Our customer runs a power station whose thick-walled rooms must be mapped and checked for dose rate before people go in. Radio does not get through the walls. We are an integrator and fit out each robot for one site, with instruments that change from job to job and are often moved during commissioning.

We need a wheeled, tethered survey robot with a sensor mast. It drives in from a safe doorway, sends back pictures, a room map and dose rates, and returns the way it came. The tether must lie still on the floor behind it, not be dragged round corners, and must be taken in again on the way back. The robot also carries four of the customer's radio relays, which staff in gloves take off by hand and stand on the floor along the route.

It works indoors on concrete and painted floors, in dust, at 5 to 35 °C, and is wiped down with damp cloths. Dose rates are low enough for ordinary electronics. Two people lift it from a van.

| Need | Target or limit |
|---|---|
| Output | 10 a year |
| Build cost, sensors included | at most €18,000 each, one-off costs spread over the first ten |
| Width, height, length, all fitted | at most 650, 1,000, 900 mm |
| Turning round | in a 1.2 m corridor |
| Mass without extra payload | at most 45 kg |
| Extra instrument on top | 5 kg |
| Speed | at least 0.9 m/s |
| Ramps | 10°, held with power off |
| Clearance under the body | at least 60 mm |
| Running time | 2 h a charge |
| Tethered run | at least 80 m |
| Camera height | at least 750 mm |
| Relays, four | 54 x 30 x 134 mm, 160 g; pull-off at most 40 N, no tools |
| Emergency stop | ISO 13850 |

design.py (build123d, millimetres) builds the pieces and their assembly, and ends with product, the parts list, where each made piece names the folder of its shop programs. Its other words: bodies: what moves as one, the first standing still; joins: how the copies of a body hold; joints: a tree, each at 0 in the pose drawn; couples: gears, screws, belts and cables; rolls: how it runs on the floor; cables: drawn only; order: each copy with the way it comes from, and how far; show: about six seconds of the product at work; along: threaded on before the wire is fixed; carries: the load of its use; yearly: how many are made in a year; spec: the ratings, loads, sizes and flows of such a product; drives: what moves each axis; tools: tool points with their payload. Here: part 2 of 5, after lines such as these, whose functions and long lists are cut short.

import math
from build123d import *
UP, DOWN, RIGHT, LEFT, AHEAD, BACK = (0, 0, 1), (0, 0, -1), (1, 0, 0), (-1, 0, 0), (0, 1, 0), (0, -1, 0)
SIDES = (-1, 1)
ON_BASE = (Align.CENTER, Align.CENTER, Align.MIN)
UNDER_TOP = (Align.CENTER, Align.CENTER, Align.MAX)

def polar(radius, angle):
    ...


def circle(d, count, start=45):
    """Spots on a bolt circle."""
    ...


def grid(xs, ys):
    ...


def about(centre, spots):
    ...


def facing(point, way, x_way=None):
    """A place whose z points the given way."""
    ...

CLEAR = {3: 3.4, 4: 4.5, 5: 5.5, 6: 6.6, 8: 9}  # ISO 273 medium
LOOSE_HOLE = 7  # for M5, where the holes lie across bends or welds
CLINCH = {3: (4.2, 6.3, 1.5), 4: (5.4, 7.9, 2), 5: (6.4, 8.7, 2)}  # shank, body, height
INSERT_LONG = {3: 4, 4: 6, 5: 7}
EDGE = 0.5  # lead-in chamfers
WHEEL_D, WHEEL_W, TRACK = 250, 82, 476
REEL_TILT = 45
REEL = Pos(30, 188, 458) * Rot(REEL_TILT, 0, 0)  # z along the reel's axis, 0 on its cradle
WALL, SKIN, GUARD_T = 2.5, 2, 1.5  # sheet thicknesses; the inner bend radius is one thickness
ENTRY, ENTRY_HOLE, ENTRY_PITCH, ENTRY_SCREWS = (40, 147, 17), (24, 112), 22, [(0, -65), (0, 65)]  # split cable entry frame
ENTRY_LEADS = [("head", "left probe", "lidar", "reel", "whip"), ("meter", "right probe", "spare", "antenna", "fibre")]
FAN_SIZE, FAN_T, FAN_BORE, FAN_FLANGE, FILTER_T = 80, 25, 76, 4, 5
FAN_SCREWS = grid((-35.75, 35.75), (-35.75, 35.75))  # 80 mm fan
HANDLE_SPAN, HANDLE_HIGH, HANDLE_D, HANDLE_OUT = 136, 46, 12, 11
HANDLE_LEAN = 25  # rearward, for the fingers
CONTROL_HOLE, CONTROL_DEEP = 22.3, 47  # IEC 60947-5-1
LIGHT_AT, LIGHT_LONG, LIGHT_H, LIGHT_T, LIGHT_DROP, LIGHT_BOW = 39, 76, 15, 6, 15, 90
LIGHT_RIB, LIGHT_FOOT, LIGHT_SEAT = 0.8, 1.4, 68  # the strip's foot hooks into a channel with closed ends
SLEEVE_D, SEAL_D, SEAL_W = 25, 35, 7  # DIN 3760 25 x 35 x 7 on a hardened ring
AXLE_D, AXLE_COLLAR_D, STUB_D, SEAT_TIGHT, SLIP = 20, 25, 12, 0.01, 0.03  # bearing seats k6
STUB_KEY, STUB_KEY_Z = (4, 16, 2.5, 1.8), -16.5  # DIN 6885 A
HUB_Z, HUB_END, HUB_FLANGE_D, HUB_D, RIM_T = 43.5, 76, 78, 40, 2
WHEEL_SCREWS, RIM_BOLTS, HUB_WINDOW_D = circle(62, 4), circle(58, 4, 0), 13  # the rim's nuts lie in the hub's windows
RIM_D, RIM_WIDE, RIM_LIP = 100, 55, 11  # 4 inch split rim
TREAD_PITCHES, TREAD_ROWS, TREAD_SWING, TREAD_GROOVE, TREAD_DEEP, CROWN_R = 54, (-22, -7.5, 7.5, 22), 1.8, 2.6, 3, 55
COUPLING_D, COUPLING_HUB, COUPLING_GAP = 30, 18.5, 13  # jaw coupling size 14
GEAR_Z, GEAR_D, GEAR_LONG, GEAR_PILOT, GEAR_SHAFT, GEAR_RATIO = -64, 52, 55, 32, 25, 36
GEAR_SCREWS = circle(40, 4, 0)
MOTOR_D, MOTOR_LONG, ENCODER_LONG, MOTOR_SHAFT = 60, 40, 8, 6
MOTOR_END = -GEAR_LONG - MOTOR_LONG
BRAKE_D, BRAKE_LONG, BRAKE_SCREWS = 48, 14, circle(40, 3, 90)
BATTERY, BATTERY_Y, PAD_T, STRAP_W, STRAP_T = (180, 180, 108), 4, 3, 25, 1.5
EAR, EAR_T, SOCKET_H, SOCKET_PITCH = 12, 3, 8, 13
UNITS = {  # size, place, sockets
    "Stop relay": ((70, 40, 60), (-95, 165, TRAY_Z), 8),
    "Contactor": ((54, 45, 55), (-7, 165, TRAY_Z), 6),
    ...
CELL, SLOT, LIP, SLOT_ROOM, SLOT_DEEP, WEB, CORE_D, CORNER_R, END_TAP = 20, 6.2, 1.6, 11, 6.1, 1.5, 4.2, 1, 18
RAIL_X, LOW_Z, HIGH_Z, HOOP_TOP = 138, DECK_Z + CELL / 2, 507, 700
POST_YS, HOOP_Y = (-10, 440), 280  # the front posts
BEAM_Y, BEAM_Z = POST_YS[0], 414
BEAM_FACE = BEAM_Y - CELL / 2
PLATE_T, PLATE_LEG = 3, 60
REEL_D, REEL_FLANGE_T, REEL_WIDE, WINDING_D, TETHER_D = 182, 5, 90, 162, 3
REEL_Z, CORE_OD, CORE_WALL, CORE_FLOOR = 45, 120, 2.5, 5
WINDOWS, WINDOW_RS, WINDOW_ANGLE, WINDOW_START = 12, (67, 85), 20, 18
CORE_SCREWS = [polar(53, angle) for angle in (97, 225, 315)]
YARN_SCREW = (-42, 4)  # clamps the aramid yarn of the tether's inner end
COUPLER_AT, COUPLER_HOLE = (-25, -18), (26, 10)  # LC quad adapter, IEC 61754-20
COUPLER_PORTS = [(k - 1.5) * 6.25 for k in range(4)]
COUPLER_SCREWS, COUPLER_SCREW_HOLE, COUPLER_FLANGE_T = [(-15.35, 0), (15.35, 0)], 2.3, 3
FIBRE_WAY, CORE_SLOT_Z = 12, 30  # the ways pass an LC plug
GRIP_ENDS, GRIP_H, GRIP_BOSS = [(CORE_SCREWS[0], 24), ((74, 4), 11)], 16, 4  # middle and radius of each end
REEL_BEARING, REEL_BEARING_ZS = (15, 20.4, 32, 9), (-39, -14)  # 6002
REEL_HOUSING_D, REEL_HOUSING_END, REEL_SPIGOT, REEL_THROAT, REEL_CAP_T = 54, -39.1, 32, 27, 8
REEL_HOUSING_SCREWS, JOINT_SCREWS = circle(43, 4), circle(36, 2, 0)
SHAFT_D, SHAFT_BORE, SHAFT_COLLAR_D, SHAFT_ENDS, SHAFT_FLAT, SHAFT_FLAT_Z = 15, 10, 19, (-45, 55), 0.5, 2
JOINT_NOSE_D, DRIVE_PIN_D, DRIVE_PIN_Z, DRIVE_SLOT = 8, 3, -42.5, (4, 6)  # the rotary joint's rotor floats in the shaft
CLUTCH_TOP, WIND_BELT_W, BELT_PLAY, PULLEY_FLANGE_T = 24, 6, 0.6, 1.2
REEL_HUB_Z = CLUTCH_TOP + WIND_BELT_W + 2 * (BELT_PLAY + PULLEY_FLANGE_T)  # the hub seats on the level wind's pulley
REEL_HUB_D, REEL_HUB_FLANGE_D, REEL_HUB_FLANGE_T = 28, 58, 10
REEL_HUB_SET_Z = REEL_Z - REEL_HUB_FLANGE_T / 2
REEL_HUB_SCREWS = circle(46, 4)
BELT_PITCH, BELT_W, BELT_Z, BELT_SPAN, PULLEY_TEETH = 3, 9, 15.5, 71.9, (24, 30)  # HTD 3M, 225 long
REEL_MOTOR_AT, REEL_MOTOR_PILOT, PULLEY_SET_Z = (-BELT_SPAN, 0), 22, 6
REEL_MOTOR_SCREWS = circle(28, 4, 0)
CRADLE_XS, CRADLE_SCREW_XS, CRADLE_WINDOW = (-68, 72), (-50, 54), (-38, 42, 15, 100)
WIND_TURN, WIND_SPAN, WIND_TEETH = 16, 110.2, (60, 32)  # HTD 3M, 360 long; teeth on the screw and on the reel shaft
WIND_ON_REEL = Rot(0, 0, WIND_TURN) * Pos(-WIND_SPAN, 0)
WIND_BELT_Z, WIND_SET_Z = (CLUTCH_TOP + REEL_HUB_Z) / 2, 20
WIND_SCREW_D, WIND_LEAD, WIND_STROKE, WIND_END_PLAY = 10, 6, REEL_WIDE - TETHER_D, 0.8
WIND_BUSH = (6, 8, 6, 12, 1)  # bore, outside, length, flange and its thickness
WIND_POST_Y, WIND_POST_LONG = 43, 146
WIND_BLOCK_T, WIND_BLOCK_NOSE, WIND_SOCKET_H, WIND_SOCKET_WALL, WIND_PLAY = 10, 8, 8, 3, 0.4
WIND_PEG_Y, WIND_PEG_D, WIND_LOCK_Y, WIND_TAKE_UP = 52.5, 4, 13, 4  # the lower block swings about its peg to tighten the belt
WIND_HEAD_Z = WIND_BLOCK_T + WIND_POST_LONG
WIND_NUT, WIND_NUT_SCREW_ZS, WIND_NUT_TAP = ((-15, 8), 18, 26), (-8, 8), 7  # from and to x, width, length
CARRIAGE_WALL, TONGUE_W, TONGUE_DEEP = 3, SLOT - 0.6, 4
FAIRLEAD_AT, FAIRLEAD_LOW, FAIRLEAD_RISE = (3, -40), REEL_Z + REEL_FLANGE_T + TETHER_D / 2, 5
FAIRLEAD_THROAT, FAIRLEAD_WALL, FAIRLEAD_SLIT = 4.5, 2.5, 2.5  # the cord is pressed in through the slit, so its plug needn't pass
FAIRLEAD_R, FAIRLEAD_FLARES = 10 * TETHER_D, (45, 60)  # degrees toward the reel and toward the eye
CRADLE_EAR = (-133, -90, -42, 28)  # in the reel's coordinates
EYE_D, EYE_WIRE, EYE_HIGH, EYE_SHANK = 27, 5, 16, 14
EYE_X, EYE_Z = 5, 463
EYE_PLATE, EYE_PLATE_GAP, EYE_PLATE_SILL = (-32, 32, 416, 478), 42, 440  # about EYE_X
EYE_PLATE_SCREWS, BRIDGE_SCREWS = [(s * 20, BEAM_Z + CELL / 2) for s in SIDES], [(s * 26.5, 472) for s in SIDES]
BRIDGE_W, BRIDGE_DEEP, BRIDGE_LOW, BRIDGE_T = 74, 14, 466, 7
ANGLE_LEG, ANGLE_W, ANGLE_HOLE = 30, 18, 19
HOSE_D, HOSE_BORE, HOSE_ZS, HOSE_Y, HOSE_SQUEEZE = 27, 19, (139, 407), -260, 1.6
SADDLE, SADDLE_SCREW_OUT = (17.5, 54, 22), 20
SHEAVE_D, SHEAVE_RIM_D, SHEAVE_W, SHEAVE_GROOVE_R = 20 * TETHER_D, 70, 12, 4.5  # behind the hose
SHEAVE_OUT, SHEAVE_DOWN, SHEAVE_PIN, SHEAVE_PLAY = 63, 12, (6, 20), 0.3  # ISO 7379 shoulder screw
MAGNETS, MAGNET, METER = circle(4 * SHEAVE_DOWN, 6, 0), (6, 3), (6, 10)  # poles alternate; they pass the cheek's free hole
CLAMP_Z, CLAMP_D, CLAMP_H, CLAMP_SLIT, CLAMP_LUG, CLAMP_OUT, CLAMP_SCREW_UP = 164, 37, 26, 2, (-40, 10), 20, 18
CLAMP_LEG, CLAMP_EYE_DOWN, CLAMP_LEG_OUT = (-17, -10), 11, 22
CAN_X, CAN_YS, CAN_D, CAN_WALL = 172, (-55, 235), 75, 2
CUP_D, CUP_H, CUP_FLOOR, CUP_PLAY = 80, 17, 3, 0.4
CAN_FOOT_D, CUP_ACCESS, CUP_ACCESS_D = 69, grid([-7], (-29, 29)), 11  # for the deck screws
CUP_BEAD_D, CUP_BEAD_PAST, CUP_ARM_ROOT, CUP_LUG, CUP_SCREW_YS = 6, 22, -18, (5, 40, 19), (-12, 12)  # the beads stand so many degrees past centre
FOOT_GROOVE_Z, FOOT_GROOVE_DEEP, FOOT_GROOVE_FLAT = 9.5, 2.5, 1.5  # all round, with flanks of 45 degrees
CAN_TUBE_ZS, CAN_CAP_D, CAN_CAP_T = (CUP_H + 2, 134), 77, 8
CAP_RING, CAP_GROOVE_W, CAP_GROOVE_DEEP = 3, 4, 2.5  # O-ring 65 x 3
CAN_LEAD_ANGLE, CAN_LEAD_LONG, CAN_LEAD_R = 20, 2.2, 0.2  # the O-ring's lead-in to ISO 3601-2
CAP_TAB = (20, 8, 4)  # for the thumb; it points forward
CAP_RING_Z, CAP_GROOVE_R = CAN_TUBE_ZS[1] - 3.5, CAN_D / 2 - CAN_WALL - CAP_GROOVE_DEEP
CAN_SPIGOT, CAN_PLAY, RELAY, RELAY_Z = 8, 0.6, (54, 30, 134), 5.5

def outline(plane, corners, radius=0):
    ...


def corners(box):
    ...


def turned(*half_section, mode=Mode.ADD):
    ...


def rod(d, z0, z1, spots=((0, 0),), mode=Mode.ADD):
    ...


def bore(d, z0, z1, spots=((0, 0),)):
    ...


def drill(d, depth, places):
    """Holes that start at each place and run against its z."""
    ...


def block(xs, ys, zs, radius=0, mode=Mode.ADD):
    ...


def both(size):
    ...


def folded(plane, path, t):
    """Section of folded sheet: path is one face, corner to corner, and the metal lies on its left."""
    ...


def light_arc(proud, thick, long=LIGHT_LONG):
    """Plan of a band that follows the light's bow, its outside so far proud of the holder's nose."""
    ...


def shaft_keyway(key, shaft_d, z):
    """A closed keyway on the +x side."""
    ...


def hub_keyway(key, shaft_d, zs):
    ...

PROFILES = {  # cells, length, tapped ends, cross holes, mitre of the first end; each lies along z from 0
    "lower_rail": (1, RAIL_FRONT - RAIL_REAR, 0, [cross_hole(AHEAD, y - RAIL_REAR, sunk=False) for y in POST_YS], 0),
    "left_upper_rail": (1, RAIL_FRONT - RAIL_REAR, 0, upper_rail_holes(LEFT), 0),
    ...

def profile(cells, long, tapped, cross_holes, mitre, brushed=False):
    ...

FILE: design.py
# ======== Reel

def make_reel_cradle():
    """A Z from under the beam to under the cross bar, in the reel's coordinates."""
    local = REEL.inverse()
    low, high = BEAM_Z - CELL, HIGH_Z - CELL / 2
    on_slope = lambda z: REEL.position.Y + (z - REEL.position.Z) / math.tan(math.radians(REEL_TILT))
    path = [(HOOP_Y + CELL / 2, high), (on_slope(high), high), (on_slope(low), low), (BEAM_FACE, low)]
    with BuildPart() as cradle:
        extrude(local * folded(Plane.YZ.offset(CRADLE_XS[0]), path, PLATE_T), CRADLE_XS[1] - CRADLE_XS[0], RIGHT)
        drill(LOOSE_HOLE, PLATE_T, [local * Pos(x, y, z) for x in CRADLE_SCREW_XS for y, z in ((BEAM_Y, low), (HOOP_Y, high))])
        bore(REEL_SPIGOT + 0.3, -PLATE_T, 0)
        extrude(local * outline(Plane.XY.offset(low), corners(CRADLE_WINDOW), 10), PLATE_T, local.z_axis.direction * -1, mode=Mode.SUBTRACT)
        bore(CLEAR[4], -PLATE_T, 0, REEL_HOUSING_SCREWS)
        block(CRADLE_EAR[:2], CRADLE_EAR[2:], (-PLATE_T, 0), 6)
        with BuildSketch(Plane(WIND_ON_REEL)):  # the level wind's pivot and take-up
            with Locations((0, WIND_PEG_Y)):
                Circle((WIND_PEG_D + WIND_PLAY) / 2)
            with Locations((0, WIND_POST_Y)):
                Circle(LOOSE_HOLE / 2)
            with Locations((0, WIND_LOCK_Y)):
                SlotCenterToCenter(WIND_TAKE_UP, CLEAR[4] + WIND_PLAY)
        extrude(amount=-PLATE_T, mode=Mode.SUBTRACT)
        with BuildSketch():  # the motor slides to tighten the belt
            with Locations(REEL_MOTOR_AT):
                SlotCenterToCenter(2, REEL_MOTOR_PILOT + 0.3)
                with PolarLocations(12, 4):
                    Rectangle(4, CLEAR[3])
                with Locations(*REEL_MOTOR_SCREWS):
                    SlotCenterToCenter(1.5, CLEAR[3] + 0.1)
        extrude(amount=-PLATE_T, mode=Mode.SUBTRACT)
    return cradle.part


def reel_housing_outside():
    return [(REEL_HOUSING_D / 2, REEL_HOUSING_END, EDGE), (REEL_HOUSING_D / 2, -PLATE_T, EDGE), (REEL_SPIGOT / 2, -PLATE_T), (REEL_SPIGOT / 2, -EDGE, EDGE)]


def reel_housing_inside():
    seat, shoulder = REEL_BEARING[2] / 2, REEL_BEARING_ZS[1] + REEL_BEARING[3]
    return [(seat, REEL_HOUSING_END, EDGE), (seat, shoulder), (REEL_THROAT / 2, shoulder), (REEL_THROAT / 2, -EDGE)]


def make_reel_housing():
    with BuildPart() as housing:
        turned(*reel_housing_outside(), *reel_housing_inside()[::-1])
        bore(CLEAR[4], REEL_HOUSING_END, -PLATE_T, REEL_HOUSING_SCREWS)
    return housing.part


def make_reel_cap():
    with BuildPart() as cap:
        turned((REEL_THROAT / 2, 0), (REEL_HOUSING_D / 2, 0, EDGE), (REEL_HOUSING_D / 2, REEL_CAP_T, EDGE), (REEL_THROAT / 2, REEL_CAP_T, EDGE))
        bore(4, 0, REEL_CAP_T, REEL_HOUSING_SCREWS)
        bore(3, 0, REEL_CAP_T, JOINT_SCREWS)
    return cap.part


def reel_shaft_outside():
    seat, land, collar = (SHAFT_D + SEAT_TIGHT) / 2, (SHAFT_D - SLIP) / 2, SHAFT_COLLAR_D / 2
    low, high = REEL_BEARING_ZS[0] + REEL_BEARING[3], REEL_BEARING_ZS[1]
    step = high + REEL_BEARING[3] + 1
    return [(seat, SHAFT_ENDS[0], EDGE), (seat, low), (collar, low), (collar, high), (seat, high), (seat, step), (land, step + 1), (land, SHAFT_ENDS[1], EDGE)]


def drive_slot():
    """Half a keyway, through the wall at the shaft's end."""
    return DRIVE_SLOT[0], 2 * DRIVE_SLOT[1], (SHAFT_D - SHAFT_BORE) / 2 + 1, 0


def make_reel_shaft():
    with BuildPart() as shaft:
        turned((SHAFT_BORE / 2, SHAFT_ENDS[0], EDGE), *reel_shaft_outside(), (SHAFT_BORE / 2, SHAFT_ENDS[1], EDGE))
        block((SHAFT_D / 2 - SHAFT_FLAT, SHAFT_D), both(SHAFT_D), (SHAFT_FLAT_Z, SHAFT_ENDS[1]), mode=Mode.SUBTRACT)
        shaft_keyway(drive_slot(), SHAFT_D, SHAFT_ENDS[0])
    return shaft.part


def reel_hub_outside():
    neck, flange, back = REEL_HUB_D / 2, REEL_HUB_FLANGE_D / 2, REEL_Z - REEL_HUB_FLANGE_T
    return [(neck, SHAFT_ENDS[1], 1), (neck, REEL_Z), (flange, REEL_Z, EDGE), (flange, back, EDGE), (neck, back), (neck, REEL_HUB_Z, EDGE)]


def make_reel_hub():
    with BuildPart() as hub:
        turned(*reel_hub_outside(), (SHAFT_D / 2, REEL_HUB_Z, EDGE), (SHAFT_D / 2, SHAFT_ENDS[1], EDGE))
        bore(4, REEL_Z - REEL_HUB_FLANGE_T, REEL_Z, REEL_HUB_SCREWS)
        drill(5, REEL_HUB_FLANGE_D / 2, [facing((REEL_HUB_FLANGE_D / 2, 0, REEL_HUB_SET_Z), RIGHT)])
    return hub.part


def reel_flange():
    inner, outer = WINDOW_RS
    with BuildSketch() as window:
        Circle(outer)
        Polygon(polar(inner, 2 - WINDOW_ANGLE / 2), polar(outer + 4, -WINDOW_ANGLE / 2 - 1), polar(outer + 4, WINDOW_ANGLE / 2 + 1), polar(inner, WINDOW_ANGLE / 2 - 2), align=None, mode=Mode.INTERSECT)
        fillet(window.vertices(), 3)
    rod(REEL_D, 0, REEL_FLANGE_T)
    extrude([(place * window.sketch).face() for place in PolarLocations(0, WINDOWS, WINDOW_START)], REEL_FLANGE_T, UP, mode=Mode.SUBTRACT)


def make_upper_flange(drilled=True):
    with BuildPart() as flange:
        reel_flange()
        bore(CLEAR[4], 0, REEL_FLANGE_T, [*CORE_SCREWS, YARN_SCREW, GRIP_ENDS[1][0]])
        with Locations(COUPLER_AT):
            Box(*COUPLER_HOLE, REEL_FLANGE_T, align=ON_BASE, mode=Mode.SUBTRACT)
        bore(FIBRE_WAY, 0, REEL_FLANGE_T)
        if drilled:
            bore(COUPLER_SCREW_HOLE, 0, REEL_FLANGE_T, about(COUPLER_AT, COUPLER_SCREWS))
    return flange.part


def make_lower_flange():
    with BuildPart() as flange:
        reel_flange()
        bore(REEL_HUB_D + 0.3, 0, REEL_FLANGE_T)
        bore(CLEAR[4], 0, REEL_FLANGE_T, REEL_HUB_SCREWS)
    return flange.part


def make_reel_core():
    pilot, way = REEL_HUB_D / 2 + 0.2, FIBRE_WAY / 2
    with BuildPart() as core:
        rod(CORE_OD, 0, REEL_WIDE)
        bore(CORE_OD - 2 * CORE_WALL, CORE_FLOOR, REEL_WIDE)
        rod(13, CORE_FLOOR, REEL_WIDE, CORE_SCREWS)
        bore(5, REEL_WIDE - 10, REEL_WIDE, CORE_SCREWS)
        funnel = [(pilot, CORE_FLOOR), (pilot, CORE_FLOOR + 1), (way, CORE_FLOOR + 12), (way, REEL_WIDE)]  # leads the rotary joint's plug up to the face
        turned(*funnel, *[(r + CORE_WALL, z) for r, z in funnel[::-1]])
        bore(2 * pilot, 0, CORE_FLOOR)
        bore(CLEAR[4], 0, CORE_FLOOR, REEL_HUB_SCREWS)
        with BuildSketch(Plane((CORE_OD / 2, 0, CORE_SLOT_Z), AHEAD, RIGHT)):  # the fibre's inner end comes in here
            SlotOverall(44, 10)
        extrude(amount=-10, mode=Mode.SUBTRACT)
    return core.part


def make_reel_grip():
    """A hollow arm on the reel's face, by which it is carried and wound by hand."""
    (big_at, big), (small_at, small) = GRIP_ENDS
    heading = math.degrees(math.atan2(small_at[1] - big_at[1], small_at[0] - big_at[0]))
    flare = math.degrees(math.acos((big - small) / math.dist(big_at, small_at)))
    with BuildPart() as grip:
        for wall, mode in ((0, Mode.ADD), (2.5, Mode.SUBTRACT)):
            with BuildSketch():
                for spot, radius in GRIP_ENDS:
                    with Locations(spot):
                        Circle(radius - wall)
                touch = lambda end, s: Vector(GRIP_ENDS[end][0]) + polar(GRIP_ENDS[end][1] - wall, heading + s * flare)
                Polygon(touch(0, -1), touch(1, -1), touch(1, 1), touch(0, 1), align=None)
            extrude(amount=GRIP_H - wall, mode=mode)
            if not wall:
                fillet(grip.edges().group_by(Axis.Z)[-1], 3)
        rod(11, 0, GRIP_H - 1, [big_at, small_at])
        rod(26, GRIP_H, GRIP_H + GRIP_BOSS, [big_at])
        chamfer(grip.edges().group_by(Axis.Z)[-1], 1.5)
        bore(CLEAR[4], 0, GRIP_H + GRIP_BOSS, [big_at])
        rod(CLEAR[4] - 0.5, 1 - REEL_FLANGE_T, 0, [small_at])  # peg
    return grip.part


# ======== Level wind

def make_wind_post():
    return profile(*PROFILES["wind_post"])


def make_wind_block():
    """One on each end of the post carries a bush of the reversing screw; z = 0 is the post's seat."""
    room, nose = (CELL + WIND_PLAY) / 2, WIND_BLOCK_NOSE
    half = room + WIND_SOCKET_WALL
    near, far = WIND_POST_Y - CELL / 2, WIND_POST_Y + half
    side = [(nose, -nose), (half, near - WIND_SOCKET_WALL), (half, far)]
    with BuildPart() as end:
        extrude(outline(Plane.XY, side + [(-x, y) for x, y in side[::-1]], 2), WIND_BLOCK_T, DOWN)
        block((-half, half), (near, far), (0, WIND_SOCKET_H), 2)
        block((-room, room), (near, WIND_POST_Y + room), (0, WIND_SOCKET_H), mode=Mode.SUBTRACT)
        chamfer(end.edges().group_by(Axis.Z)[-1].sort_by(lambda e: (e.center() - Vector(0, WIND_POST_Y)).length)[:3], EDGE)
        rod(WIND_PEG_D, -WIND_BLOCK_T - PLATE_T + EDGE, -WIND_BLOCK_T, [(0, WIND_PEG_Y)])
        chamfer(end.edges().group_by(Axis.Z)[0], EDGE)
        bore(CLEAR[5], -WIND_BLOCK_T, 0, [(0, WIND_POST_Y)])
        bore(5, -WIND_BLOCK_T, 0, [(0, WIND_LOCK_Y)])
        bore(WIND_BUSH[1], -WIND_BLOCK_T, 0)  # reamed H7
    return end.part


def nut_screws(out=0):
    return [facing((WIND_NUT[0][0] - out, 0, z), LEFT) for z in WIND_NUT_SCREW_ZS]


def fairlead_section(radius):
    """From the fairlead's axis out to an arc about the middle of its flare."""
    (x, y), (inward, outward) = FAIRLEAD_AT, FAIRLEAD_FLARES
    middle = (x + FAIRLEAD_THROAT / 2 + FAIRLEAD_R, y)
    arc = about(middle, [polar(radius, 180 + angle) for angle in (-inward, 0, outward)])
    lips = about(middle, [polar(FAIRLEAD_R, 180 + angle) for angle in (-inward, outward)])
    with BuildSketch() as section:
        with BuildLine():
            ThreePointArc(*arc)
            Polyline(*dict.fromkeys([arc[0], lips[0], (x, lips[0][1]), (x, lips[1][1]), lips[1], arc[2]]))
        make_face()
    return section.sketch


def make_wind_carriage():
    """Sits on the reversing screw's nut; its tongue runs in the post's slot, and its trumpet lays the cord on the reel."""
    (back, front), wide, long = WIND_NUT
    (x, y), post, tongue, cheek = FAIRLEAD_AT, WIND_POST_Y - CELL / 2, TONGUE_W / 2, wide / 2 + CARRIAGE_WALL
    heel, root, axis = back - CARRIAGE_WALL, x - TETHER_D, Axis((x, y, 0), AHEAD)
    with BuildPart() as carriage:
        plan = [(tongue, post + TONGUE_DEEP), (-tongue, post + TONGUE_DEEP), (-tongue, post - 5), (heel, cheek), (heel, -cheek), (root - 5, y - 5), (root, y - 5), (root, -cheek), (tongue, cheek)]
        extrude(outline(Plane.XY, plan, 1), long / 2, both=True)
        chamfer([edge for end in carriage.faces().filter_by(Axis.Z) for edge in end.edges()], EDGE)
        block((back, front), both(wide + WIND_PLAY), both(long), mode=Mode.SUBTRACT)
        drill(CLEAR[3], CARRIAGE_WALL, nut_screws(CARRIAGE_WALL))
        revolve(fairlead_section(FAIRLEAD_R - FAIRLEAD_WALL), axis)
        revolve(fairlead_section(FAIRLEAD_R), axis, mode=Mode.SUBTRACT)
        block([x + side for side in both(FAIRLEAD_SLIT)], (y - FAIRLEAD_R, -cheek), (-long, 0), mode=Mode.SUBTRACT)
    return carriage.part


# ======== Tether guide

def make_eyelet_plate():
    x0, x1, z0, z1 = EYE_PLATE
    gap = EYE_PLATE_GAP / 2
    with BuildPart() as plate:
        extrude(outline(Plane.XY, [(x0, z0), (x1, z0), (x1, z1), (gap, z1), (gap, EYE_PLATE_SILL), (-gap, EYE_PLATE_SILL), (-gap, z1), (x0, z1)], 2), PLATE_T)
        bore(CLEAR[5], 0, PLATE_T, EYE_PLATE_SCREWS)
        bore(CLEAR[4], 0, PLATE_T, BRIDGE_SCREWS)
    return plate.part


def make_eyelet_bridge():
    """In the eyelet plate's coordinates, on its far side."""
    seat, end, gap = EYE_Z + EYE_HIGH, BRIDGE_W / 2, EYE_PLATE_GAP / 2
    half = [(gap / 2, seat), (gap - 1, BRIDGE_LOW), (end, BRIDGE_LOW), (end, seat), (gap, seat), (gap / 2, seat + BRIDGE_T)]
    with BuildPart() as bridge:
        extrude(outline(Plane.XY, half + [(-x, y) for x, y in half[::-1]], 2), BRIDGE_DEEP, DOWN)
        bore(5, -10, 0, BRIDGE_SCREWS)
        drill(CLEAR[5], BRIDGE_T, [facing((0, seat + BRIDGE_T, -BRIDGE_DEEP / 2), AHEAD)])
    return bridge.part


def make_boom_angle():
    with BuildPart() as angle:
        extrude(outline(Plane.XY, [(0, 0), (ANGLE_LEG, 0), (ANGLE_LEG, PLATE_T), (PLATE_T, PLATE_T), (PLATE_T, ANGLE_LEG), (0, ANGLE_LEG)]), ANGLE_W / 2, both=True)
        drill(CLEAR[5], PLATE_T, [facing((ANGLE_HOLE, 0, 0), BACK), facing((0, ANGLE_HOLE, 0), LEFT)])
    return angle.part


def make_hose_saddle():
    """Half of the split clamp that holds the hose on the boom; its cheek carries the sheave, and its end keeps the fibre in the groove."""
    thick, long, high = SADDLE
    inner, outer, tip, ear = SHEAVE_W / 2 + SHEAVE_PLAY, SHEAVE_PIN[1] / 2, SHEAVE_OUT + 8, SHEAVE_DOWN + 8
    edge = [(long / 2 - 4, high / 2 - 1), (SHEAVE_OUT - 8, ear), (tip, ear)]
    with BuildPart() as saddle:
        block((0, thick), both(long), both(high), 2)
        extrude(outline(Plane.YZ.offset(inner), edge + [(y, -z) for y, z in edge[::-1]], 3), outer - inner, RIGHT)
        drill(SHEAVE_PIN[0] + 0.2, outer, [facing((outer, SHEAVE_OUT, z), RIGHT) for z in both(2 * SHEAVE_DOWN)])
        bore(HOSE_D - HOSE_SQUEEZE, *both(high))
        with BuildSketch(Plane.YZ):
            with Locations(*[(y, 0) for y in both(2 * SADDLE_SCREW_OUT)]):
                SlotCenterToCenter(4, CLEAR[5], rotation=90)
        extrude(amount=thick, mode=Mode.SUBTRACT)
    return saddle.part


def make_sheave():
    """Turns the fibre down at ten diameters' radius, and meters its length."""
    side, rim, hole, groove = SHEAVE_W / 2, SHEAVE_RIM_D / 2, (SHEAVE_PIN[0] + SHEAVE_PLAY) / 2, SHEAVE_D / 2 + SHEAVE_GROOVE_R
    with BuildPart() as sheave:
        turned(*[(r, z, 0.3) for r, z in corners((hole, rim, -side, side))])
        with BuildSketch(Plane.XZ):
            SlotCenterPoint((rim + 2, 0), (groove, 0), 2 * SHEAVE_GROOVE_R)
        revolve(axis=Axis.Z, mode=Mode.SUBTRACT)
        bore(MAGNET[0] + 0.2, side - MAGNET[1] - SHEAVE_PLAY, side, MAGNETS)
    return sheave.part


def make_eyelet_clamp():
    """A slit collar on the hose, with a leg for the lower eyelet."""
    with BuildPart() as clamp:
        rod(CLAMP_D, 0, CLAMP_H)
        block(CLAMP_LUG, (-CLAMP_OUT - 6, -CLAMP_OUT + 7), (CLAMP_SCREW_UP - 6, CLAMP_SCREW_UP + 6), 2)
        block(CLAMP_LEG, (8, CLAMP_LEG_OUT + 7), (0, CLAMP_H))
        block(CLAMP_LEG, (CLAMP_LEG_OUT - 7, CLAMP_LEG_OUT + 7), (-CLAMP_EYE_DOWN - 7, 0))
        bore(HOSE_D - HOSE_SQUEEZE, 0, CLAMP_H)
        block(both(CLAMP_SLIT), (-CLAMP_D, 0), (0, CLAMP_H), mode=Mode.SUBTRACT)
        screw = facing((CLAMP_LUG[1], -CLAMP_OUT, CLAMP_SCREW_UP), RIGHT)
        drill(CLEAR[5], CLAMP_LUG[1] - CLAMP_LUG[0], [screw])
        drill(6, INSERT_LONG[5] + 1, [screw])
        drill(CLEAR[5], CLAMP_LEG[1] - CLAMP_LEG[0], [facing((CLAMP_LEG[1], CLAMP_LEG_OUT, -CLAMP_EYE_DOWN), RIGHT)])
    return clamp.part


# ======== Relay canisters

def foot_groove(play=0):
    """Section of the groove round the canister's foot, or with play of the cup's tongue."""
    root, flat, rise = CAN_FOOT_D / 2 - FOOT_GROOVE_DEEP + play, FOOT_GROOVE_FLAT / 2, FOOT_GROOVE_DEEP + 1
    return about((root, FOOT_GROOVE_Z), [(0, -flat), (rise, -flat - rise), (rise, flat + rise), (0, flat)])

def make_canister_cup():
    """The canister snaps in sideways from +x, however it is turned: two arms, free of the floor, close past its centre and keep it on a tongue."""
    thick, long, high = CUP_LUG
    rail, wall = RAIL_X + CELL / 2 - CAN_X, (CAN_FOOT_D + CUP_PLAY) / 2
    mouth = both(180 - 2 * CUP_BEAD_PAST)
    with BuildPart() as cup:
        turned(*foot_groove(CUP_PLAY))
        block((rail, CUP_D), both(CUP_D), (0, CUP_H), mode=Mode.SUBTRACT)
        turned((0, 0), (CUP_D / 2, 0), (CUP_D / 2, CUP_H), (wall, CUP_H), (wall, CUP_FLOOR), (0, CUP_FLOOR))
        bore(CUP_ACCESS_D, 0, CUP_FLOOR, CUP_ACCESS)
        extrude(outline(Plane.XY.offset(CUP_FLOOR), [(0, 0), polar(CUP_D, mouth[0]), (CUP_D, 0), polar(CUP_D, mouth[1])]), CUP_H, UP, mode=Mode.SUBTRACT)
        rod(CUP_BEAD_D, CUP_FLOOR + 1, CUP_H, [polar((CAN_FOOT_D + CUP_BEAD_D) / 2, angle) for angle in mouth])
        block((CUP_ARM_ROOT, CUP_D), both(2 * CUP_D), (CUP_FLOOR, CUP_FLOOR + 1), mode=Mode.SUBTRACT)
        block((rail, rail + thick), both(long), (-high, 0))
        drill(CLEAR[5], thick, [facing((rail + thick, y, -CELL / 2), RIGHT) for y in CUP_SCREW_YS])
    return cup.part


def make_canister_base():
    spigot, collar, seat = CAN_D / 2 - CAN_WALL - CAN_PLAY / 2, CUP_H + CUP_PLAY, CAN_TUBE_ZS[0]
    inside = CAN_FOOT_D / 2 - FOOT_GROOVE_DEEP - CAN_WALL
    with BuildPart() as base:
        turned((0, CUP_FLOOR), (CAN_FOOT_D / 2, CUP_FLOOR, 1), (CAN_FOOT_D / 2, collar), (CAN_D / 2, collar), (CAN_D / 2, seat), (spigot, seat), (spigot, seat + CAN_SPIGOT, EDGE), (spigot - 2, seat + CAN_SPIGOT), (spigot - 2, seat + 1), (inside, CUP_H), (inside, RELAY_Z), (0, RELAY_Z))
        block(both(RELAY[0] + 4), both(RELAY[1] + 4), (RELAY_Z, CUP_H), 7)  # the relay's seat
        block(both(2 * inside + 1), both(RELAY[1] - 10), (RELAY_Z, CUP_H))
        block(both(RELAY[0] + 0.4), both(RELAY[1] + 0.4), (RELAY_Z, CUP_H), 5, Mode.SUBTRACT)
        turned(*foot_groove(), mode=Mode.SUBTRACT)
    return base.part


def canister_wall():
    """Half section of the tube; its mouth leads the cap's O-ring in over rounded edges."""
    (foot, top), inside = CAN_TUBE_ZS, CAN_D / 2 - CAN_WALL
    lead_in = [(inside + CAN_LEAD_LONG * math.tan(math.radians(CAN_LEAD_ANGLE)), top), (inside, top - CAN_LEAD_LONG)]
    with BuildSketch() as wall:
        Polygon((inside, foot), (CAN_D / 2, foot), (CAN_D / 2, top), *lead_in, align=None)
        fillet([wall.vertices().sort_by_distance(corner)[0] for corner in lead_in], CAN_LEAD_R)
    return wall.sketch


def make_canister_tube():
    with BuildPart() as tube:
        revolve(Plane.XZ * canister_wall(), Axis.Z)
    return tube.part


def make_canister_cap():
    spigot, seat = CAN_D / 2 - CAN_WALL - CAN_PLAY / 2, CAN_TUBE_ZS[1]
    top = seat + CAN_CAP_T
    with BuildPart() as cap:
        turned((0, top), (CAN_CAP_D / 2, top), (CAN_CAP_D / 2, seat), (spigot, seat), (spigot, seat - CAN_SPIGOT, 1), (spigot - 3.8, seat - CAN_SPIGOT), (spigot - 3.8, RELAY_Z + RELAY[2]), (0, RELAY_Z + RELAY[2]))
        turned(*corners((CAP_GROOVE_R, CAN_D, *[CAP_RING_Z + z for z in both(CAP_GROOVE_W)])), mode=Mode.SUBTRACT)
        fillet(cap.edges().group_by(Axis.Z)[-1].filter_by(GeomType.CIRCLE), 2.5)
        block(both(CAP_TAB[0]), (spigot - 2, CAN_CAP_D / 2 + CAP_TAB[1]), (seat, seat + CAP_TAB[2]), 3)
    return cap.part


# ======== Standard parts

def hexagon(flats, z0, z1, mode=Mode.ADD):
    extrude(outline(Plane.XY.offset(z0), circle(flats / math.cos(math.pi / 6), 6, 0)), z1 - z0, UP, mode=mode)


def shank(d, long):
    turned((0, 0), (0, -long), (d / 2, -long, 0.12 * d), (d / 2, 0))


def make_button_screw(d, long):  # ISO 7380
    with BuildPart() as screw:
        with BuildSketch(Plane.XZ):
            with BuildLine():
                Polyline((0.38 * d, 0.55 * d), (0, 0.55 * d), (0, 0), (0.95 * d, 0), (0.95 * d, 0.08 * d))
                RadiusArc((0.95 * d, 0.08 * d), (0.38 * d, 0.55 * d), -d)
            make_face()
        revolve(axis=Axis.Z)
        shank(d, long)
        hexagon({3: 2, 4: 2.5, 5: 3, 6: 4}[d], 0.15 * d, d, Mode.SUBTRACT)
    return screw.part


def make_cap_screw(d, long):  # ISO 4762
    head, key = {2: (3.8, 1.5), 3: (5.5, 2.5), 4: (7, 3), 5: (8.5, 4), 6: (10, 5), 8: (13, 6)}[d]
    with BuildPart() as screw:
        turned((0, 0), (head / 2, 0), (head / 2, d, 0.1 * d), (0, d))
        shank(d, long)
        hexagon(key, 0.45 * d, d, Mode.SUBTRACT)
    return screw.part


def make_set_screw(d, long):  # ISO 4026
    with BuildPart() as screw:
        shank(d, long)
        hexagon(d / 2, -d / 2, 0, Mode.SUBTRACT)
    return screw.part


def make_shoulder_screw():  # ISO 7379
    d, long = SHEAVE_PIN
    with BuildPart() as screw:
        turned((0, -9.5), (2.5, -9.5, EDGE), (2.5, -2.4), (1.93, -2.4), (1.93, 0), (d / 2, 0, 0.2), (d / 2, long), (5, long), (5, long + 4.5, 0.4), (0, long + 4.5))
        hexagon(3, long + 2, long + 4.5, Mode.SUBTRACT)
    return screw.part


def make_nut(d, flats, high):
    with BuildPart() as nut:
        hexagon(flats, 0, high)
        turned((d / 2, 0), (0.6 * flats, 0, 0.1 * flats * min(1, 4 * high / flats)), (0.6 * flats, high, 0.1 * flats * min(1, 4 * high / flats)), (d / 2, high), mode=Mode.INTERSECT)
    return nut.part


def make_turned(*half_section):
    with BuildPart() as part:
        turned(*half_section)
    return part.part


def make_ring(inner, outer, z0, z1):
    return make_turned(*corners((inner / 2, outer / 2, z0, z1)))


def make_bearing_ring(inner, outer, wide):
    return make_turned(*[(r, z, 0.3) for r, z in corners((inner / 2, outer / 2, 0, wide))])


def make_clinch_nut(d):
    neck, body, high = CLINCH[d]
    return make_turned((d / 2, -0.9), (neck / 2, -0.9), (neck / 2, 0), (body / 2, 0), (body / 2, high), (d / 2, high))


def make_hammer_nut():
    """The slot runs along x; z = 0 is the underside of its lips."""
    with BuildPart() as nut:
        turned((2.5, -3.1), (2.6, -3.1), (2.6, LIP - SLOT_DEEP), (2.8, LIP - SLOT_DEEP), (2.8, -3.1), (5, -3.1, 1), (5, 0), (2.89, 0), (2.89, 1.3), (2.5, 1.3))
        block(both(5.8), both(12), both(12), mode=Mode.INTERSECT)
    return nut.part


def make_key(key):  # DIN 6885 A
    with BuildPart() as part:
        with BuildSketch():
            SlotOverall(key[1], key[0])
        extrude(amount=key[0])
        chamfer(part.edges().group_by(Axis.Z)[-1], 0.3)
    return part.part


def make_circlip(groove, body, lug, thick):  # DIN 472
    with BuildPart() as clip:
        rod(groove, 0, thick)
        bore(body, 0, thick)
        eyes = [(x, -math.sqrt(lug**2 - x**2)) for x in (-4.2, 4.2)]
        rod(3.8, 0, thick, eyes)
        bore(2, 0, thick, eyes)
        block(both(4), (-groove, 0), (0, thick), mode=Mode.SUBTRACT)
    return clip.part


def make_shaft_seal():
    r, out = SLEEVE_D / 2, SEAL_D / 2
    return make_turned((r + 1.5, 0), (out, 0, 0.5), (out, SEAL_W, 0.5), (out - 1.5, SEAL_W), (out - 1.5, 2), (r + 2.2, 2), (r + 2.6, 6.5), (r + 1.6, 6.5), (r, 5.2), (r, 4.8), (r + 1.3, 2), (r, 0.7), (r, 0.3))


def make_grommet(hole, inner, wall):
    out = hole / 2 + 2.5
    return make_turned((inner / 2, 2, 0.5), (out, 2, 0.8), (out, 0), (hole / 2, 0), (hole / 2, -wall), (out, -wall), (out, -wall - 2, 0.8), (inner / 2, -wall - 2, 0.5))


def make_cap_ring():
    with BuildPart() as ring:
        Torus(CAP_GROOVE_R + CAP_RING / 2, CAP_RING / 2)
    return ring.part


def make_gland(thread, flats, clear):
    with BuildPart() as gland:
        turned((0, -10), (thread / 2, -10, 0.7), (thread / 2, 7), (thread / 2 + 1, 7), (thread / 2 + 1, 21, 3), (0, 21))
        hexagon(flats, 0, 5)
        hexagon(flats, 7, 15)
        bore(clear, -10, 21)
    return gland.part


def make_entry_frame():
    """It opens along its length to take leads that have their plugs on."""
    wide, long, high = ENTRY
    with BuildPart() as frame:
        block(both(wide), both(long), (0, high), 5)
        with GridLocations(0, ENTRY_PITCH, 1, len(ENTRY_LEADS[0])):
            Box(ENTRY_PITCH - 2, ENTRY_PITCH - 2, high, align=ON_BASE, mode=Mode.SUBTRACT)
        bore(CLEAR[5], 0, high, ENTRY_SCREWS)
    return frame.part


def make_entry_insert(clear):
    with BuildPart() as insert:
        Box(ENTRY_PITCH - 2, ENTRY_PITCH - 2, ENTRY[2], align=ON_BASE)
        if clear:
            bore(clear, 0, ENTRY[2])
    return insert.part


def make_eye_bolt():
    with BuildPart() as eye:
        shank(5, EYE_SHANK)
        turned((0, 0), (5.5, 0), (5.5, 1.5), (1.5, 4), (0, 4))
        with Locations(Pos(0, 0, EYE_HIGH) * Rot(90, 0, 0)):
            Torus((EYE_D - EYE_WIRE) / 2, EYE_WIRE / 2)
    return eye.part


def make_wing_screw():
    with BuildPart() as screw:
        shank(5, CLAMP_LUG[1] - CLAMP_LUG[0])
        turned((0, 0), (5.5, 0), (4, 6.5), (0, 6.5))
        extrude(outline(Plane.XZ, [(-5, 1), (5, 1), (13, 7), (11, 14), (0, 4), (-11, 14), (-13, 7)], 2.5), 1.1, both=True)
    return screw.part


def make_handle():
    half, top = HANDLE_SPAN / 2, HANDLE_HIGH
    with BuildPart() as handle:
        with BuildLine():
            FilletPolyline((-half, 0, 0), (-half, 0, 11), (17 - half, -HANDLE_LEAN, top), (half - 17, -HANDLE_LEAN, top), (half, 0, 11), (half, 0, 0), radius=15)
        with BuildSketch(Plane.XY.shift_origin((-half, 0, 0))):
            Circle(HANDLE_D / 2)
        sweep()
        bore(5, 0, 10, [(-half, 0), (half, 0)])
    return handle.part


# ======== Wheels and drives

def tyre_room(inset):
    """Section of the room inside the tyre."""
    bead, crown = RIM_D / 2, WHEEL_D / 2 - 7
    with BuildSketch(Plane.XZ) as room:
        with BuildLine():
            ThreePointArc((crown - 8, -28), (crown, 0), (crown - 8, 28))
            Polyline((bead + 12, -21), (bead, -20), (bead, 20), (bead + 12, 21))
            for s in SIDES:
                ThreePointArc((bead + 12, 21 * s), (90, (WHEEL_W / 2 - 5) * s), (crown - 8, 28 * s))
        make_face()
        if inset:
            offset(amount=-inset)
    return room.sketch


def make_tyre():
    top, shoulder, step = WHEEL_D / 2, 33, 360 / TREAD_PITCHES
    crown = lambda z: top - CROWN_R + math.sqrt(CROWN_R**2 - z**2)
    with BuildPart() as pitch:
        with BuildSketch(Plane.XZ):
            with BuildLine():
                ThreePointArc((crown(shoulder), -shoulder), (top, 0), (crown(shoulder), shoulder))
                Polyline((RIM_D / 2 + RIM_LIP + 1, -RIM_WIDE / 2), (RIM_D / 2, -RIM_WIDE / 2), (RIM_D / 2, RIM_WIDE / 2), (RIM_D / 2 + RIM_LIP + 1, RIM_WIDE / 2))
                for s in SIDES:
                    ThreePointArc((crown(shoulder), shoulder * s), (90, WHEEL_W / 2 * s), (RIM_D / 2 + RIM_LIP + 1, RIM_WIDE / 2 * s))
            make_face()
        revolve(axis=Axis.Z, revolution_arc=step)
        revolve(tyre_room(0), Axis.Z, step, mode=Mode.SUBTRACT)
        for z in TREAD_ROWS:
            groove = [Plane.XZ.rotated((0, 0, step * k / 2)) * Pos(crown(z), z + TREAD_SWING * (-1) ** k) * Face.make_rect(2 * TREAD_DEEP, TREAD_GROOVE) for k in range(3)]
            loft(groove, ruled=True, mode=Mode.SUBTRACT)
        with Locations(*[Rot(0, 0, step / 2) * Pos(crown(shoulder), 0, shoulder * s) * Rot(0, -50 * s, 0) for s in SIDES]):
            Box(2 * TREAD_DEEP, TREAD_GROOVE, 15, mode=Mode.SUBTRACT)
    with BuildPart() as tyre:
        add(pitch.solid().fuse(*[pitch.solid().rotate(Axis.Z, step * k) for k in range(1, TREAD_PITCHES)], glue=True), clean=False)
    return tyre.part


def make_inner_tube():
    with BuildPart() as tube:
        revolve(tyre_room(0.1), Axis.Z)
        with Locations(facing((RIM_D / 2 - 10, 0, 10), RIGHT)):
            Cylinder(4, 11, align=ON_BASE)
        rod(7, 10, 34, [(RIM_D / 2 - 8, 0)])
        revolve(tyre_room(1.6), Axis.Z, mode=Mode.SUBTRACT)
    return tube.part


def make_rim_half():
    seat, side, t = RIM_D / 2, RIM_WIDE / 2, RIM_T
    with BuildPart() as rim:
        turned((HUB_D / 2 + 0.1, 0), (seat, 0, 4), (seat, side), (seat + RIM_LIP, side), (seat + RIM_LIP, side + t), (seat - t, side + t, 1.5), (seat - t, t, 3), (HUB_D / 2 + 0.1, t, EDGE))
        bore(CLEAR[6], 0, t, WHEEL_SCREWS)
        bore(CLEAR[5], 0, t, RIM_BOLTS)
        drill(9, 4, [facing((seat + 1, 0, 10), RIGHT)])
    return rim.part


def jaws(angles, spread, z0, z1, mode=Mode.ADD):
    with BuildSketch(Plane.XY.offset(z0)) as sectors:
        for a in angles:
            Polygon(polar(5, a - spread / 2), polar(COUPLING_D, a - spread / 2), polar(COUPLING_D, a + spread / 2), polar(5, a + spread / 2), align=None)
        Circle(COUPLING_D / 2, mode=Mode.INTERSECT)
        Circle(STUB_D / 2 + 0.5, mode=Mode.SUBTRACT)
    extrude(sectors.sketch, z1 - z0, UP, mode=mode)


def make_coupling_hub():
    with BuildPart() as hub:
        turned((STUB_D / 2, 0, EDGE), (COUPLING_D / 2, 0, EDGE), (COUPLING_D / 2, COUPLING_HUB), (STUB_D / 2, COUPLING_HUB))
        jaws((45, 225), 45, COUPLING_HUB, COUPLING_HUB + COUPLING_GAP - 1.5)
        chamfer(hub.edges().group_by(Axis.Z)[-1].filter_by(GeomType.LINE), 1)
        hub_keyway(STUB_KEY, STUB_D, (0, COUPLING_HUB))
        drill(4, COUPLING_D / 2, [facing((-COUPLING_D / 2, 0, COUPLING_HUB / 2), LEFT)])
    return hub.part


def make_coupling_spider():
    with BuildPart() as spider:
        rod(COUPLING_D - 0.5, 0, COUPLING_GAP)
        jaws((45, 135, 225, 315), 45, 0, COUPLING_GAP, Mode.SUBTRACT)
    return spider.part


def make_gearbox_case():
    r = GEAR_D / 2
    with BuildPart() as case:
        turned((6.05, 3), (GEAR_PILOT / 2 - 0.02, 3, EDGE), (GEAR_PILOT / 2 - 0.02, 0), (r, 0, EDGE), (r, -GEAR_LONG, EDGE), (7, -GEAR_LONG), (7, 5 - GEAR_LONG), (r - 4, 5 - GEAR_LONG), (r - 4, -18), (6.05, -18))
        bore(5, -10, 0, GEAR_SCREWS)
    return case.part


def make_gearbox_output():
    """Output shaft, with the carriers and planets of both stages."""
    with BuildPart() as output:
        turned((0, GEAR_SHAFT), (STUB_D / 2 - 0.01, GEAR_SHAFT, EDGE), (STUB_D / 2 - 0.01, -18.1), (20, -18.1), (20, -24), (0, -24))
        rod(16, 6 - GEAR_LONG, -24, circle(27, 3))
        rod(40, -39, -35)
        shaft_keyway(STUB_KEY, STUB_D, GEAR_SHAFT - COUPLING_HUB / 2)
    return output.part


def make_motor_stator():
    r, front = MOTOR_D / 2, -GEAR_LONG
    with BuildPart() as stator:
        turned((3.05, front), (r, front, 1), (r, MOTOR_END, 1), (3.05, MOTOR_END), (3.05, MOTOR_END + 6), (18, MOTOR_END + 6), (18, front - 6), (3.05, front - 6))
        block((r - 2, r + 11), both(20), (MOTOR_END + 12, front - 12), 1)  # keyed plug
    return stator.part


def make_braked_rotor():
    front, tail = -GEAR_LONG, ENCODER_LONG + 8
    with BuildPart() as rotor:
        rod(MOTOR_SHAFT, MOTOR_END - tail, front + 14)
        rod(35, MOTOR_END + 6.1, front - 6.1)
        rod(10, front + 5, front + 15)  # sun pinion
        block(both(MOTOR_SHAFT), (MOTOR_SHAFT / 2 - 0.5, MOTOR_SHAFT), (MOTOR_END - tail, MOTOR_END - 1), mode=Mode.SUBTRACT)
    return rotor.part


def make_motor_encoder():
    back = MOTOR_END - ENCODER_LONG
    with BuildPart() as encoder:
        turned((3.2, MOTOR_END), (GEAR_D / 2, MOTOR_END), (GEAR_D / 2, back, EDGE), (3.2, back))
        block((GEAR_D / 2 - 2, GEAR_D / 2 + 9), both(20), (back + 1, MOTOR_END - 1), 1)  # keyed plug
        bore(3, back, back + 7, [(x, -y) for x, y in BRAKE_SCREWS])
    return encoder.part


def make_brake_body():
    with BuildPart() as body:
        turned((5.75, 5.1), (BRAKE_D / 2, 5.1), (BRAKE_D / 2, BRAKE_LONG, EDGE), (5.75, BRAKE_LONG))
        rod(5, 0, 6, BRAKE_SCREWS)
        bore(3.2, 0, BRAKE_LONG, BRAKE_SCREWS)
    return body.part


def make_brake_armature():
    with BuildPart() as plate:
        turned(*corners((5.75, BRAKE_D / 2 - 0.5, 3, 5)))
        bore(5.4, 3, 5, BRAKE_SCREWS)
    return plate.part


def make_brake_disc():
    with BuildPart() as disc:
        rod(33, 0, 3)
        rod(10.5, 0, 8)
        bore(MOTOR_SHAFT, 0, 8)
        block(both(4), (MOTOR_SHAFT / 2 - 0.5, 4), (0, 8))
    return disc.part


def make_reel_motor():
    with BuildPart() as motor:
        turned((4.05, 2.5), (REEL_MOTOR_PILOT / 2, 2.5), (REEL_MOTOR_PILOT / 2, 0), (18, 0, 0.4), (18, -33), (17.5, -33), (17.5, -90, 1), (16, -90), (16, -104, 1), (0, -104), (0, -7), (4.05, -7))
        block(both(15), both(6), (-109, -104))  # keyed plug
        bore(3, -7, 0, REEL_MOTOR_SCREWS)
    return motor.part


def make_reel_motor_shaft():
    with BuildPart() as shaft:
        turned((0, -7), (4, -7), (4, 20, 0.4), (0, 20))
        block((3, 5), both(8), (3.5, 20), mode=Mode.SUBTRACT)
    return shaft.part


def pitch_radius(teeth):
    return teeth * BELT_PITCH / (2 * math.pi)


def toothed_rim(teeth, z=BELT_Z, wide=BELT_W, flanges=SIDES):
    tip, face = pitch_radius(teeth) - 0.38, wide / 2 + BELT_PLAY
    rod(2 * tip, z - face, z + face)
    bore(2, z - face, z + face, circle(2 * tip - 0.6, teeth, 0))
    for s in flanges:
        rod(2 * tip + 4, z + s * face, z + s * (face + PULLEY_FLANGE_T))


def make_motor_pulley():
    with BuildPart() as pulley:
        toothed_rim(PULLEY_TEETH[0])
        rod(16, PULLEY_SET_Z - 3.5, BELT_Z)
        bore(8, 0, 2 * BELT_Z)
        drill(4, 8, [facing((8, 0, PULLEY_SET_Z), RIGHT)])
    return pulley.part


def make_clutch_pulley():
    with BuildPart() as pulley:
        toothed_rim(PULLEY_TEETH[1])
        bore(21, 0, 2 * BELT_Z)
    return pulley.part


def make_clutch_hub():
    """The pulley is pinched between the hub's collar and a sprung friction disc."""
    low, high = BELT_Z - BELT_W / 2 - 1.8, BELT_Z + BELT_W / 2 + 1.8
    with BuildPart() as hub:
        turned((SHAFT_D / 2, 2), (15, 2, EDGE), (15, low), (10.5, low), (10.5, high), (15, high), (13, CLUTCH_TOP), (SHAFT_D / 2, CLUTCH_TOP))
        drill(4, 15, [facing((15, 0, PULLEY_SET_Z), RIGHT)])
    return hub.part


def make_belt(teeth=PULLEY_TEETH, span=BELT_SPAN, z=BELT_Z, wide=BELT_W):
    """The near pulley is the one on the reel shaft."""
    far, near = map(pitch_radius, teeth)
    lean = math.degrees(math.asin((near - far) / span))
    with BuildPart() as belt:
        with BuildSketch(Plane.XY.offset(z)):
            for out, mode in ((0.8, Mode.ADD), (-0.38, Mode.SUBTRACT)):
                on_near = [polar(near + out, a) for a in (-90 - lean, 0, 90 + lean)]
                on_far = about((-span, 0), [polar(far + out, a) for a in (90 + lean, 180, 270 - lean)])
                with BuildLine():
                    ThreePointArc(*on_near)
                    Line(on_near[2], on_far[0])
                    ThreePointArc(*on_far)
                    Line(on_far[2], on_near[0])
                make_face(mode=mode)
        extrude(amount=wide / 2, both=True)
    return belt.part


def make_take_off_pulley():
    with BuildPart() as pulley:
        toothed_rim(WIND_TEETH[1], WIND_BELT_Z, WIND_BELT_W)
        bore(SHAFT_D, CLUTCH_TOP, REEL_HUB_Z)
        drill(4, 15, [facing((15, 0, WIND_BELT_Z), RIGHT)])
    return pulley.part


def make_wind_pulley():
    top = WIND_BELT_Z + WIND_BELT_W / 2 + BELT_PLAY
    with BuildPart() as pulley:
        toothed_rim(WIND_TEETH[0], WIND_BELT_Z, WIND_BELT_W, flanges=())
        for s in SIDES:
            bore(48, WIND_BELT_Z + 1.5 * s, WIND_BELT_Z + WIND_BELT_W * s)
        rod(22, WIND_SET_Z - 4, top)
        bore(WIND_SCREW_D, 0, top)
        drill(4, 11, [facing((11, 0, WIND_SET_Z), RIGHT)])
    return pulley.part


def make_wind_screw():
    journal, _, long, _, flange = WIND_BUSH
    r, pin, low, high = (WIND_SCREW_D - SLIP) / 2, (journal - 2 * SLIP) / 2, WIND_BLOCK_T + flange, WIND_HEAD_Z - flange - WIND_END_PLAY
    with BuildPart() as screw:  # its right- and left-hand grooves, which join at both ends of the stroke, are left off
        turned((0, low - long - 1), (pin, low - long - 1, EDGE), (pin, low), (r, low, EDGE), (r, high, EDGE), (pin, high), (pin, high + long + 2, EDGE), (0, high + long + 2))
        block((WIND_SCREW_D / 2 - SHAFT_FLAT, WIND_SCREW_D), both(WIND_SCREW_D), [WIND_SET_Z + z for z in both(10)], mode=Mode.SUBTRACT)
    return screw.part


def make_wind_nut():
    xs, wide, long = WIND_NUT
    with BuildPart() as nut:
        block(xs, both(wide), both(long), 1)
        bore(WIND_SCREW_D + 0.05, *both(long))
        drill(3, WIND_NUT_TAP, nut_screws())
    return nut.part


def make_wind_bush():
    inner, outer, long, flange, thick = WIND_BUSH
    return make_turned((inner / 2, thick - long), (outer / 2, thick - long, EDGE), (outer / 2, 0), (flange / 2, 0), (flange / 2, thick), (inner / 2, thick, 0.3))


def make_joint_stator():
    with BuildPart() as stator:
        turned((5.05, 0), (22, 0), (22, -3), (8.5, -3), (8.5, -28, 1), (4, -28), (2.5, -40), (0, -40), (0, -16), (5.05, -16))
        block(both(46), both(20), (-40, 0), mode=Mode.INTERSECT)
        bore(CLEAR[3], -3, 0, JOINT_SCREWS)
    return stator.part


def make_joint_rotor():
    pin = DRIVE_PIN_Z - REEL_HOUSING_END + REEL_CAP_T
    with BuildPart() as rotor:
        turned((0, -16), (5, -16), (5, 0), (JOINT_NOSE_D / 2, 0), (JOINT_NOSE_D / 2, pin + 5, EDGE), (0, pin + 5))
        with Locations(facing((0, 0, pin), RIGHT)):
            Cylinder(DRIVE_PIN_D / 2, SHAFT_D / 2 + 1, align=ON_BASE)
    return rotor.part


def make_winding():
    turns, r = round(REEL_WIDE / TETHER_D), WINDING_D / 2
    with BuildPart() as coil:
        with BuildSketch(Plane.XZ):
            with BuildLine():
                Polyline((r - 1, 0), (CORE_OD / 2, 0), (CORE_OD / 2, REEL_WIDE), (r - 1, REEL_WIDE))
                for k in range(turns):
                    ThreePointArc((r - 1, k * TETHER_D), (r, (k + 0.5) * TETHER_D), (r - 1, (k + 1) * TETHER_D))
            make_face()
        revolve(axis=Axis.Z)
    return coil.part


def make_fibre_coupler():
    wide, thick = COUPLER_HOLE
    with BuildPart() as coupler:
        block(both(wide - 0.4), both(thick - 0.6), (-14, 14))
        block(both(34.7), both(thick - 0.6), (0, COUPLER_FLANGE_T))
        bore(COUPLER_SCREW_HOLE, 0, COUPLER_FLANGE_T, COUPLER_SCREWS)
        for x in COUPLER_PORTS:
            block((x - 2.5, x + 2.5), both(7.5), (-26, 24), 1)
    return coupler.part


# ======== Electrics

def socket_spots(name):
    (wide, deep, _), _, count = UNITS[name]
    rows = 1 if count * SOCKET_PITCH <= wide - 2 and count < 8 else 2
    each = count // rows
    return [((k - (each - 1) / 2) * SOCKET_PITCH, s * (deep / 2 - 10)) for s in SIDES[:rows] for k in range(each)]


def make_boxed_unit(name, fins=0):
    """A cased unit with two screw ears and a keyed plug in each socket."""
    wide, deep, high = UNITS[name][0]
    with BuildPart() as unit:
        block(both(wide), both(deep), (0, high), 3)
        chamfer(unit.edges().group_by(Axis.Z)[-1], 1)
        block(both(wide + 2 * EAR), both(min(deep - 8, 40)), (0, EAR_T), 3)
        bore(CLEAR[4], 0, EAR_T, [(x, 0) for x in both(wide + EAR)])
        if fins:
            with Locations((0, 0, high)), GridLocations((wide - 8) / fins, 0, fins, 1):
                Box((wide - 8) / fins - 2.5, deep - 40, 8, align=UNDER_TOP, mode=Mode.SUBTRACT)
        with Locations(*[(x, y, high) for x, y in socket_spots(name)]):
            Box(10, 9, SOCKET_H, align=ON_BASE)
            Box(3, 6, SOCKET_H - 2, align=(Align.CENTER, Align.MIN, Align.MIN))
    return unit.part


def make_battery():
    wide, long, high = BATTERY
    with BuildPart() as battery:
        block(both(wide), both(long), (0, high), 6)
        block((wide / 2 - 45, wide), (-long, 55 - long / 2), (high - 30, high), mode=Mode.SUBTRACT)
        block((wide / 2 - 45, wide / 2 - 5), (5 - long / 2, 50 - long / 2), (high - 30, high - 12), 2)  # keyed plug
        block(both(70), (-long, 14 - long / 2), (35, 60), mode=Mode.SUBTRACT)  # finger hold
    return battery.part


def make_battery_strap():
    """Runs fore and aft through the tray's slots, and closes at the hatch."""
    with BuildPart() as strap:
        with BuildSketch(Plane.YZ):
            load = Rectangle(BATTERY[1], SKIN + PAD_T + BATTERY[2], align=(Align.CENTER, Align.MIN))
            offset(amount=STRAP_T)
            add(load, mode=Mode.SUBTRACT)
        extrude(amount=STRAP_W / 2, both=True)
    return strap.part


def make_fan_frame():
    with BuildPart() as frame:
        for z in (0, FAN_T - FAN_FLANGE):
            block(both(FAN_SIZE), both(FAN_SIZE), (z, z + FAN_FLANGE), 3.5)
        rod(FAN_SIZE - 0.4, 0, FAN_T)
        bore(FAN_BORE, 0, FAN_T)
        rod(35, FAN_T - 3, FAN_T)
        with Locations((0, 0, FAN_T)), PolarLocations(0, 2, 0, 180):
            Box(FAN_BORE + 1, 4, 3, align=UNDER_TOP)
        rod(8, 8, FAN_T)
        rod(7.5, 0, FAN_T, FAN_SCREWS)
        bore(4.3, 0, FAN_T, FAN_SCREWS)
    return frame.part


def make_fan_rotor():
    with BuildPart() as rotor:
        with Locations((0, 0, 11)), PolarLocations(25.5, 7):
            Box(20, 22, 1.2, rotation=(45, 0, 0))
        rod(35, 1, FAN_T - 3.4)
        bore(8.1, 8, FAN_T)
    return rotor.part


def make_filter():
    with BuildPart() as guard:
        block(both(FAN_SIZE + 4), both(FAN_SIZE + 4), (0, FILTER_T), 4)
        for y in range(-30, 31, 6):
            block(both(2 * math.sqrt(36**2 - y**2)), (y - 2, y + 2), (0, FILTER_T), mode=Mode.SUBTRACT)
        bore(CLEAR[4], 0, FILTER_T, FAN_SCREWS)
    return guard.part


def make_fitting(thread, behind, *front):
    """A round panel fitting: a threaded barrel behind z = 0, and the corners of its front."""
    return make_turned((0, -behind), (thread / 2, -behind, EDGE), (thread / 2, 0), *front)


def make_control_bezel():
    return make_fitting(22, 15, (14.75, 0), (14.75, 10, 1.5), (11.3, 10), (11.3, 0.5), (0, 0.5))


def make_contact_block(wide, high):
    with BuildPart() as contacts:
        block(both(29.5), both(29.5), (-22, -15), 2)
        block(both(wide), both(high), (-CONTROL_DEEP, -22))
        bore(6, -CONTROL_DEEP, 3 - CONTROL_DEEP, grid(both(wide - 10), both(high - 10)))
    return contacts.part


def make_stop_head():
    with BuildPart() as head:
        rod(40, 20, 37)
        fillet(head.edges().group_by(Axis.Z)[-1], 9)
        fillet(head.edges().group_by(Axis.Z)[0], 1.5)
        rod(22.5, 5.5, 20)
    return head.part


def make_selector_knob():
    with BuildPart() as knob:
        rod(22.5, 0.5, 11)
        with BuildSketch(Plane.XY.offset(10.5)):
            RectangleRounded(8, 27, 3.5, rotation=-40)
        extrude(amount=14)
        fillet(knob.edges().group_by(Axis.Z)[-1], 1)
    return knob.part


def make_breaker():
    with BuildPart() as breaker:
        add(make_fitting(22, 44, (13.5, 0), (13.5, 10, 1.5), (7, 10), (7, 9), (0, 9)))
        bore(2.5, 3, 10, circle(28, 12))
    return breaker.part


def make_switch_key():
    with BuildPart() as key:
        with BuildSketch(Plane.XY.offset(6)):
            SlotOverall(33, 17, rotation=98)
        extrude(amount=18)
        fillet(key.edges().group_by(Axis.Z)[-1], 5)
        with BuildSketch(Plane.XY.offset(21)):
            SlotOverall(16, 4, rotation=98)
        extrude(amount=3, mode=Mode.SUBTRACT)
        rod(5.9, -12, 6)
    return key.part


def make_light_strip():
    with BuildPart() as strip:
        extrude(light_arc(LIGHT_T / 2, LIGHT_T / 2), LIGHT_H / 2, both=True)
        fillet(strip.edges().filter_by(Axis.Y), 3)
        extrude(light_arc(1, 1 + LIGHT_T / 2, LIGHT_SEAT), LIGHT_H / 2, both=True)
        extrude(light_arc(LIGHT_FOOT - LIGHT_T / 2, LIGHT_FOOT, LIGHT_SEAT), LIGHT_H / 2 + LIGHT_RIB, both=True)
    return strip.part


def make_rod_antenna(long):
    with BuildPart() as antenna:
        turned((0, 9), (3.175, 9), (3.175, 4), (4.5, 4), (4.5, 11), (6.2, 11, 1), (6.2, 62, 2), (0, 62))
        with BuildSketch(Plane.XZ):
            with Locations((0, (50 + long) / 2)):
                SlotOverall(long - 50, 14.5, rotation=90)
        extrude(amount=3.5, both=True)
        fillet([e for e in antenna.edges() if e.center().Z > 70 and abs(e.center().Y) > 3], 0.9)
    return antenna.part


def make_bulkhead(thread, flats, wall, out):
    """A coaxial feed-through; z = 0 is the wall's outer face."""
    with BuildPart() as jack:
        turned((0, -wall - 12), (0.4 * thread, -wall - 12), (0.4 * thread, -wall - 1), (thread / 2, -wall - 1), (thread / 2, out, 0.4), (0, out))
        hexagon(flats, -wall - 3, -wall)
    return jack.part


def make_n_plug():
    with BuildPart() as plug:
        turned((0, 18), (7.94, 18), (7.94, 7), (10, 7, 1), (10, 24, 1), (8, 24), (8, 32), (9.5, 32, 1), (9.5, 42), (0, 42))
        bore(1.2, 9, 22, circle(20.4, 20))
    return plug.part


def make_upright_radome():
    with BuildPart() as radome:
        turned((0, 42), (9.7, 42), (10.5, 180), (0, 180))
        fillet(radome.edges().filter_by(GeomType.CIRCLE).sort_by(Axis.Z)[-1], 5)
    return radome.part
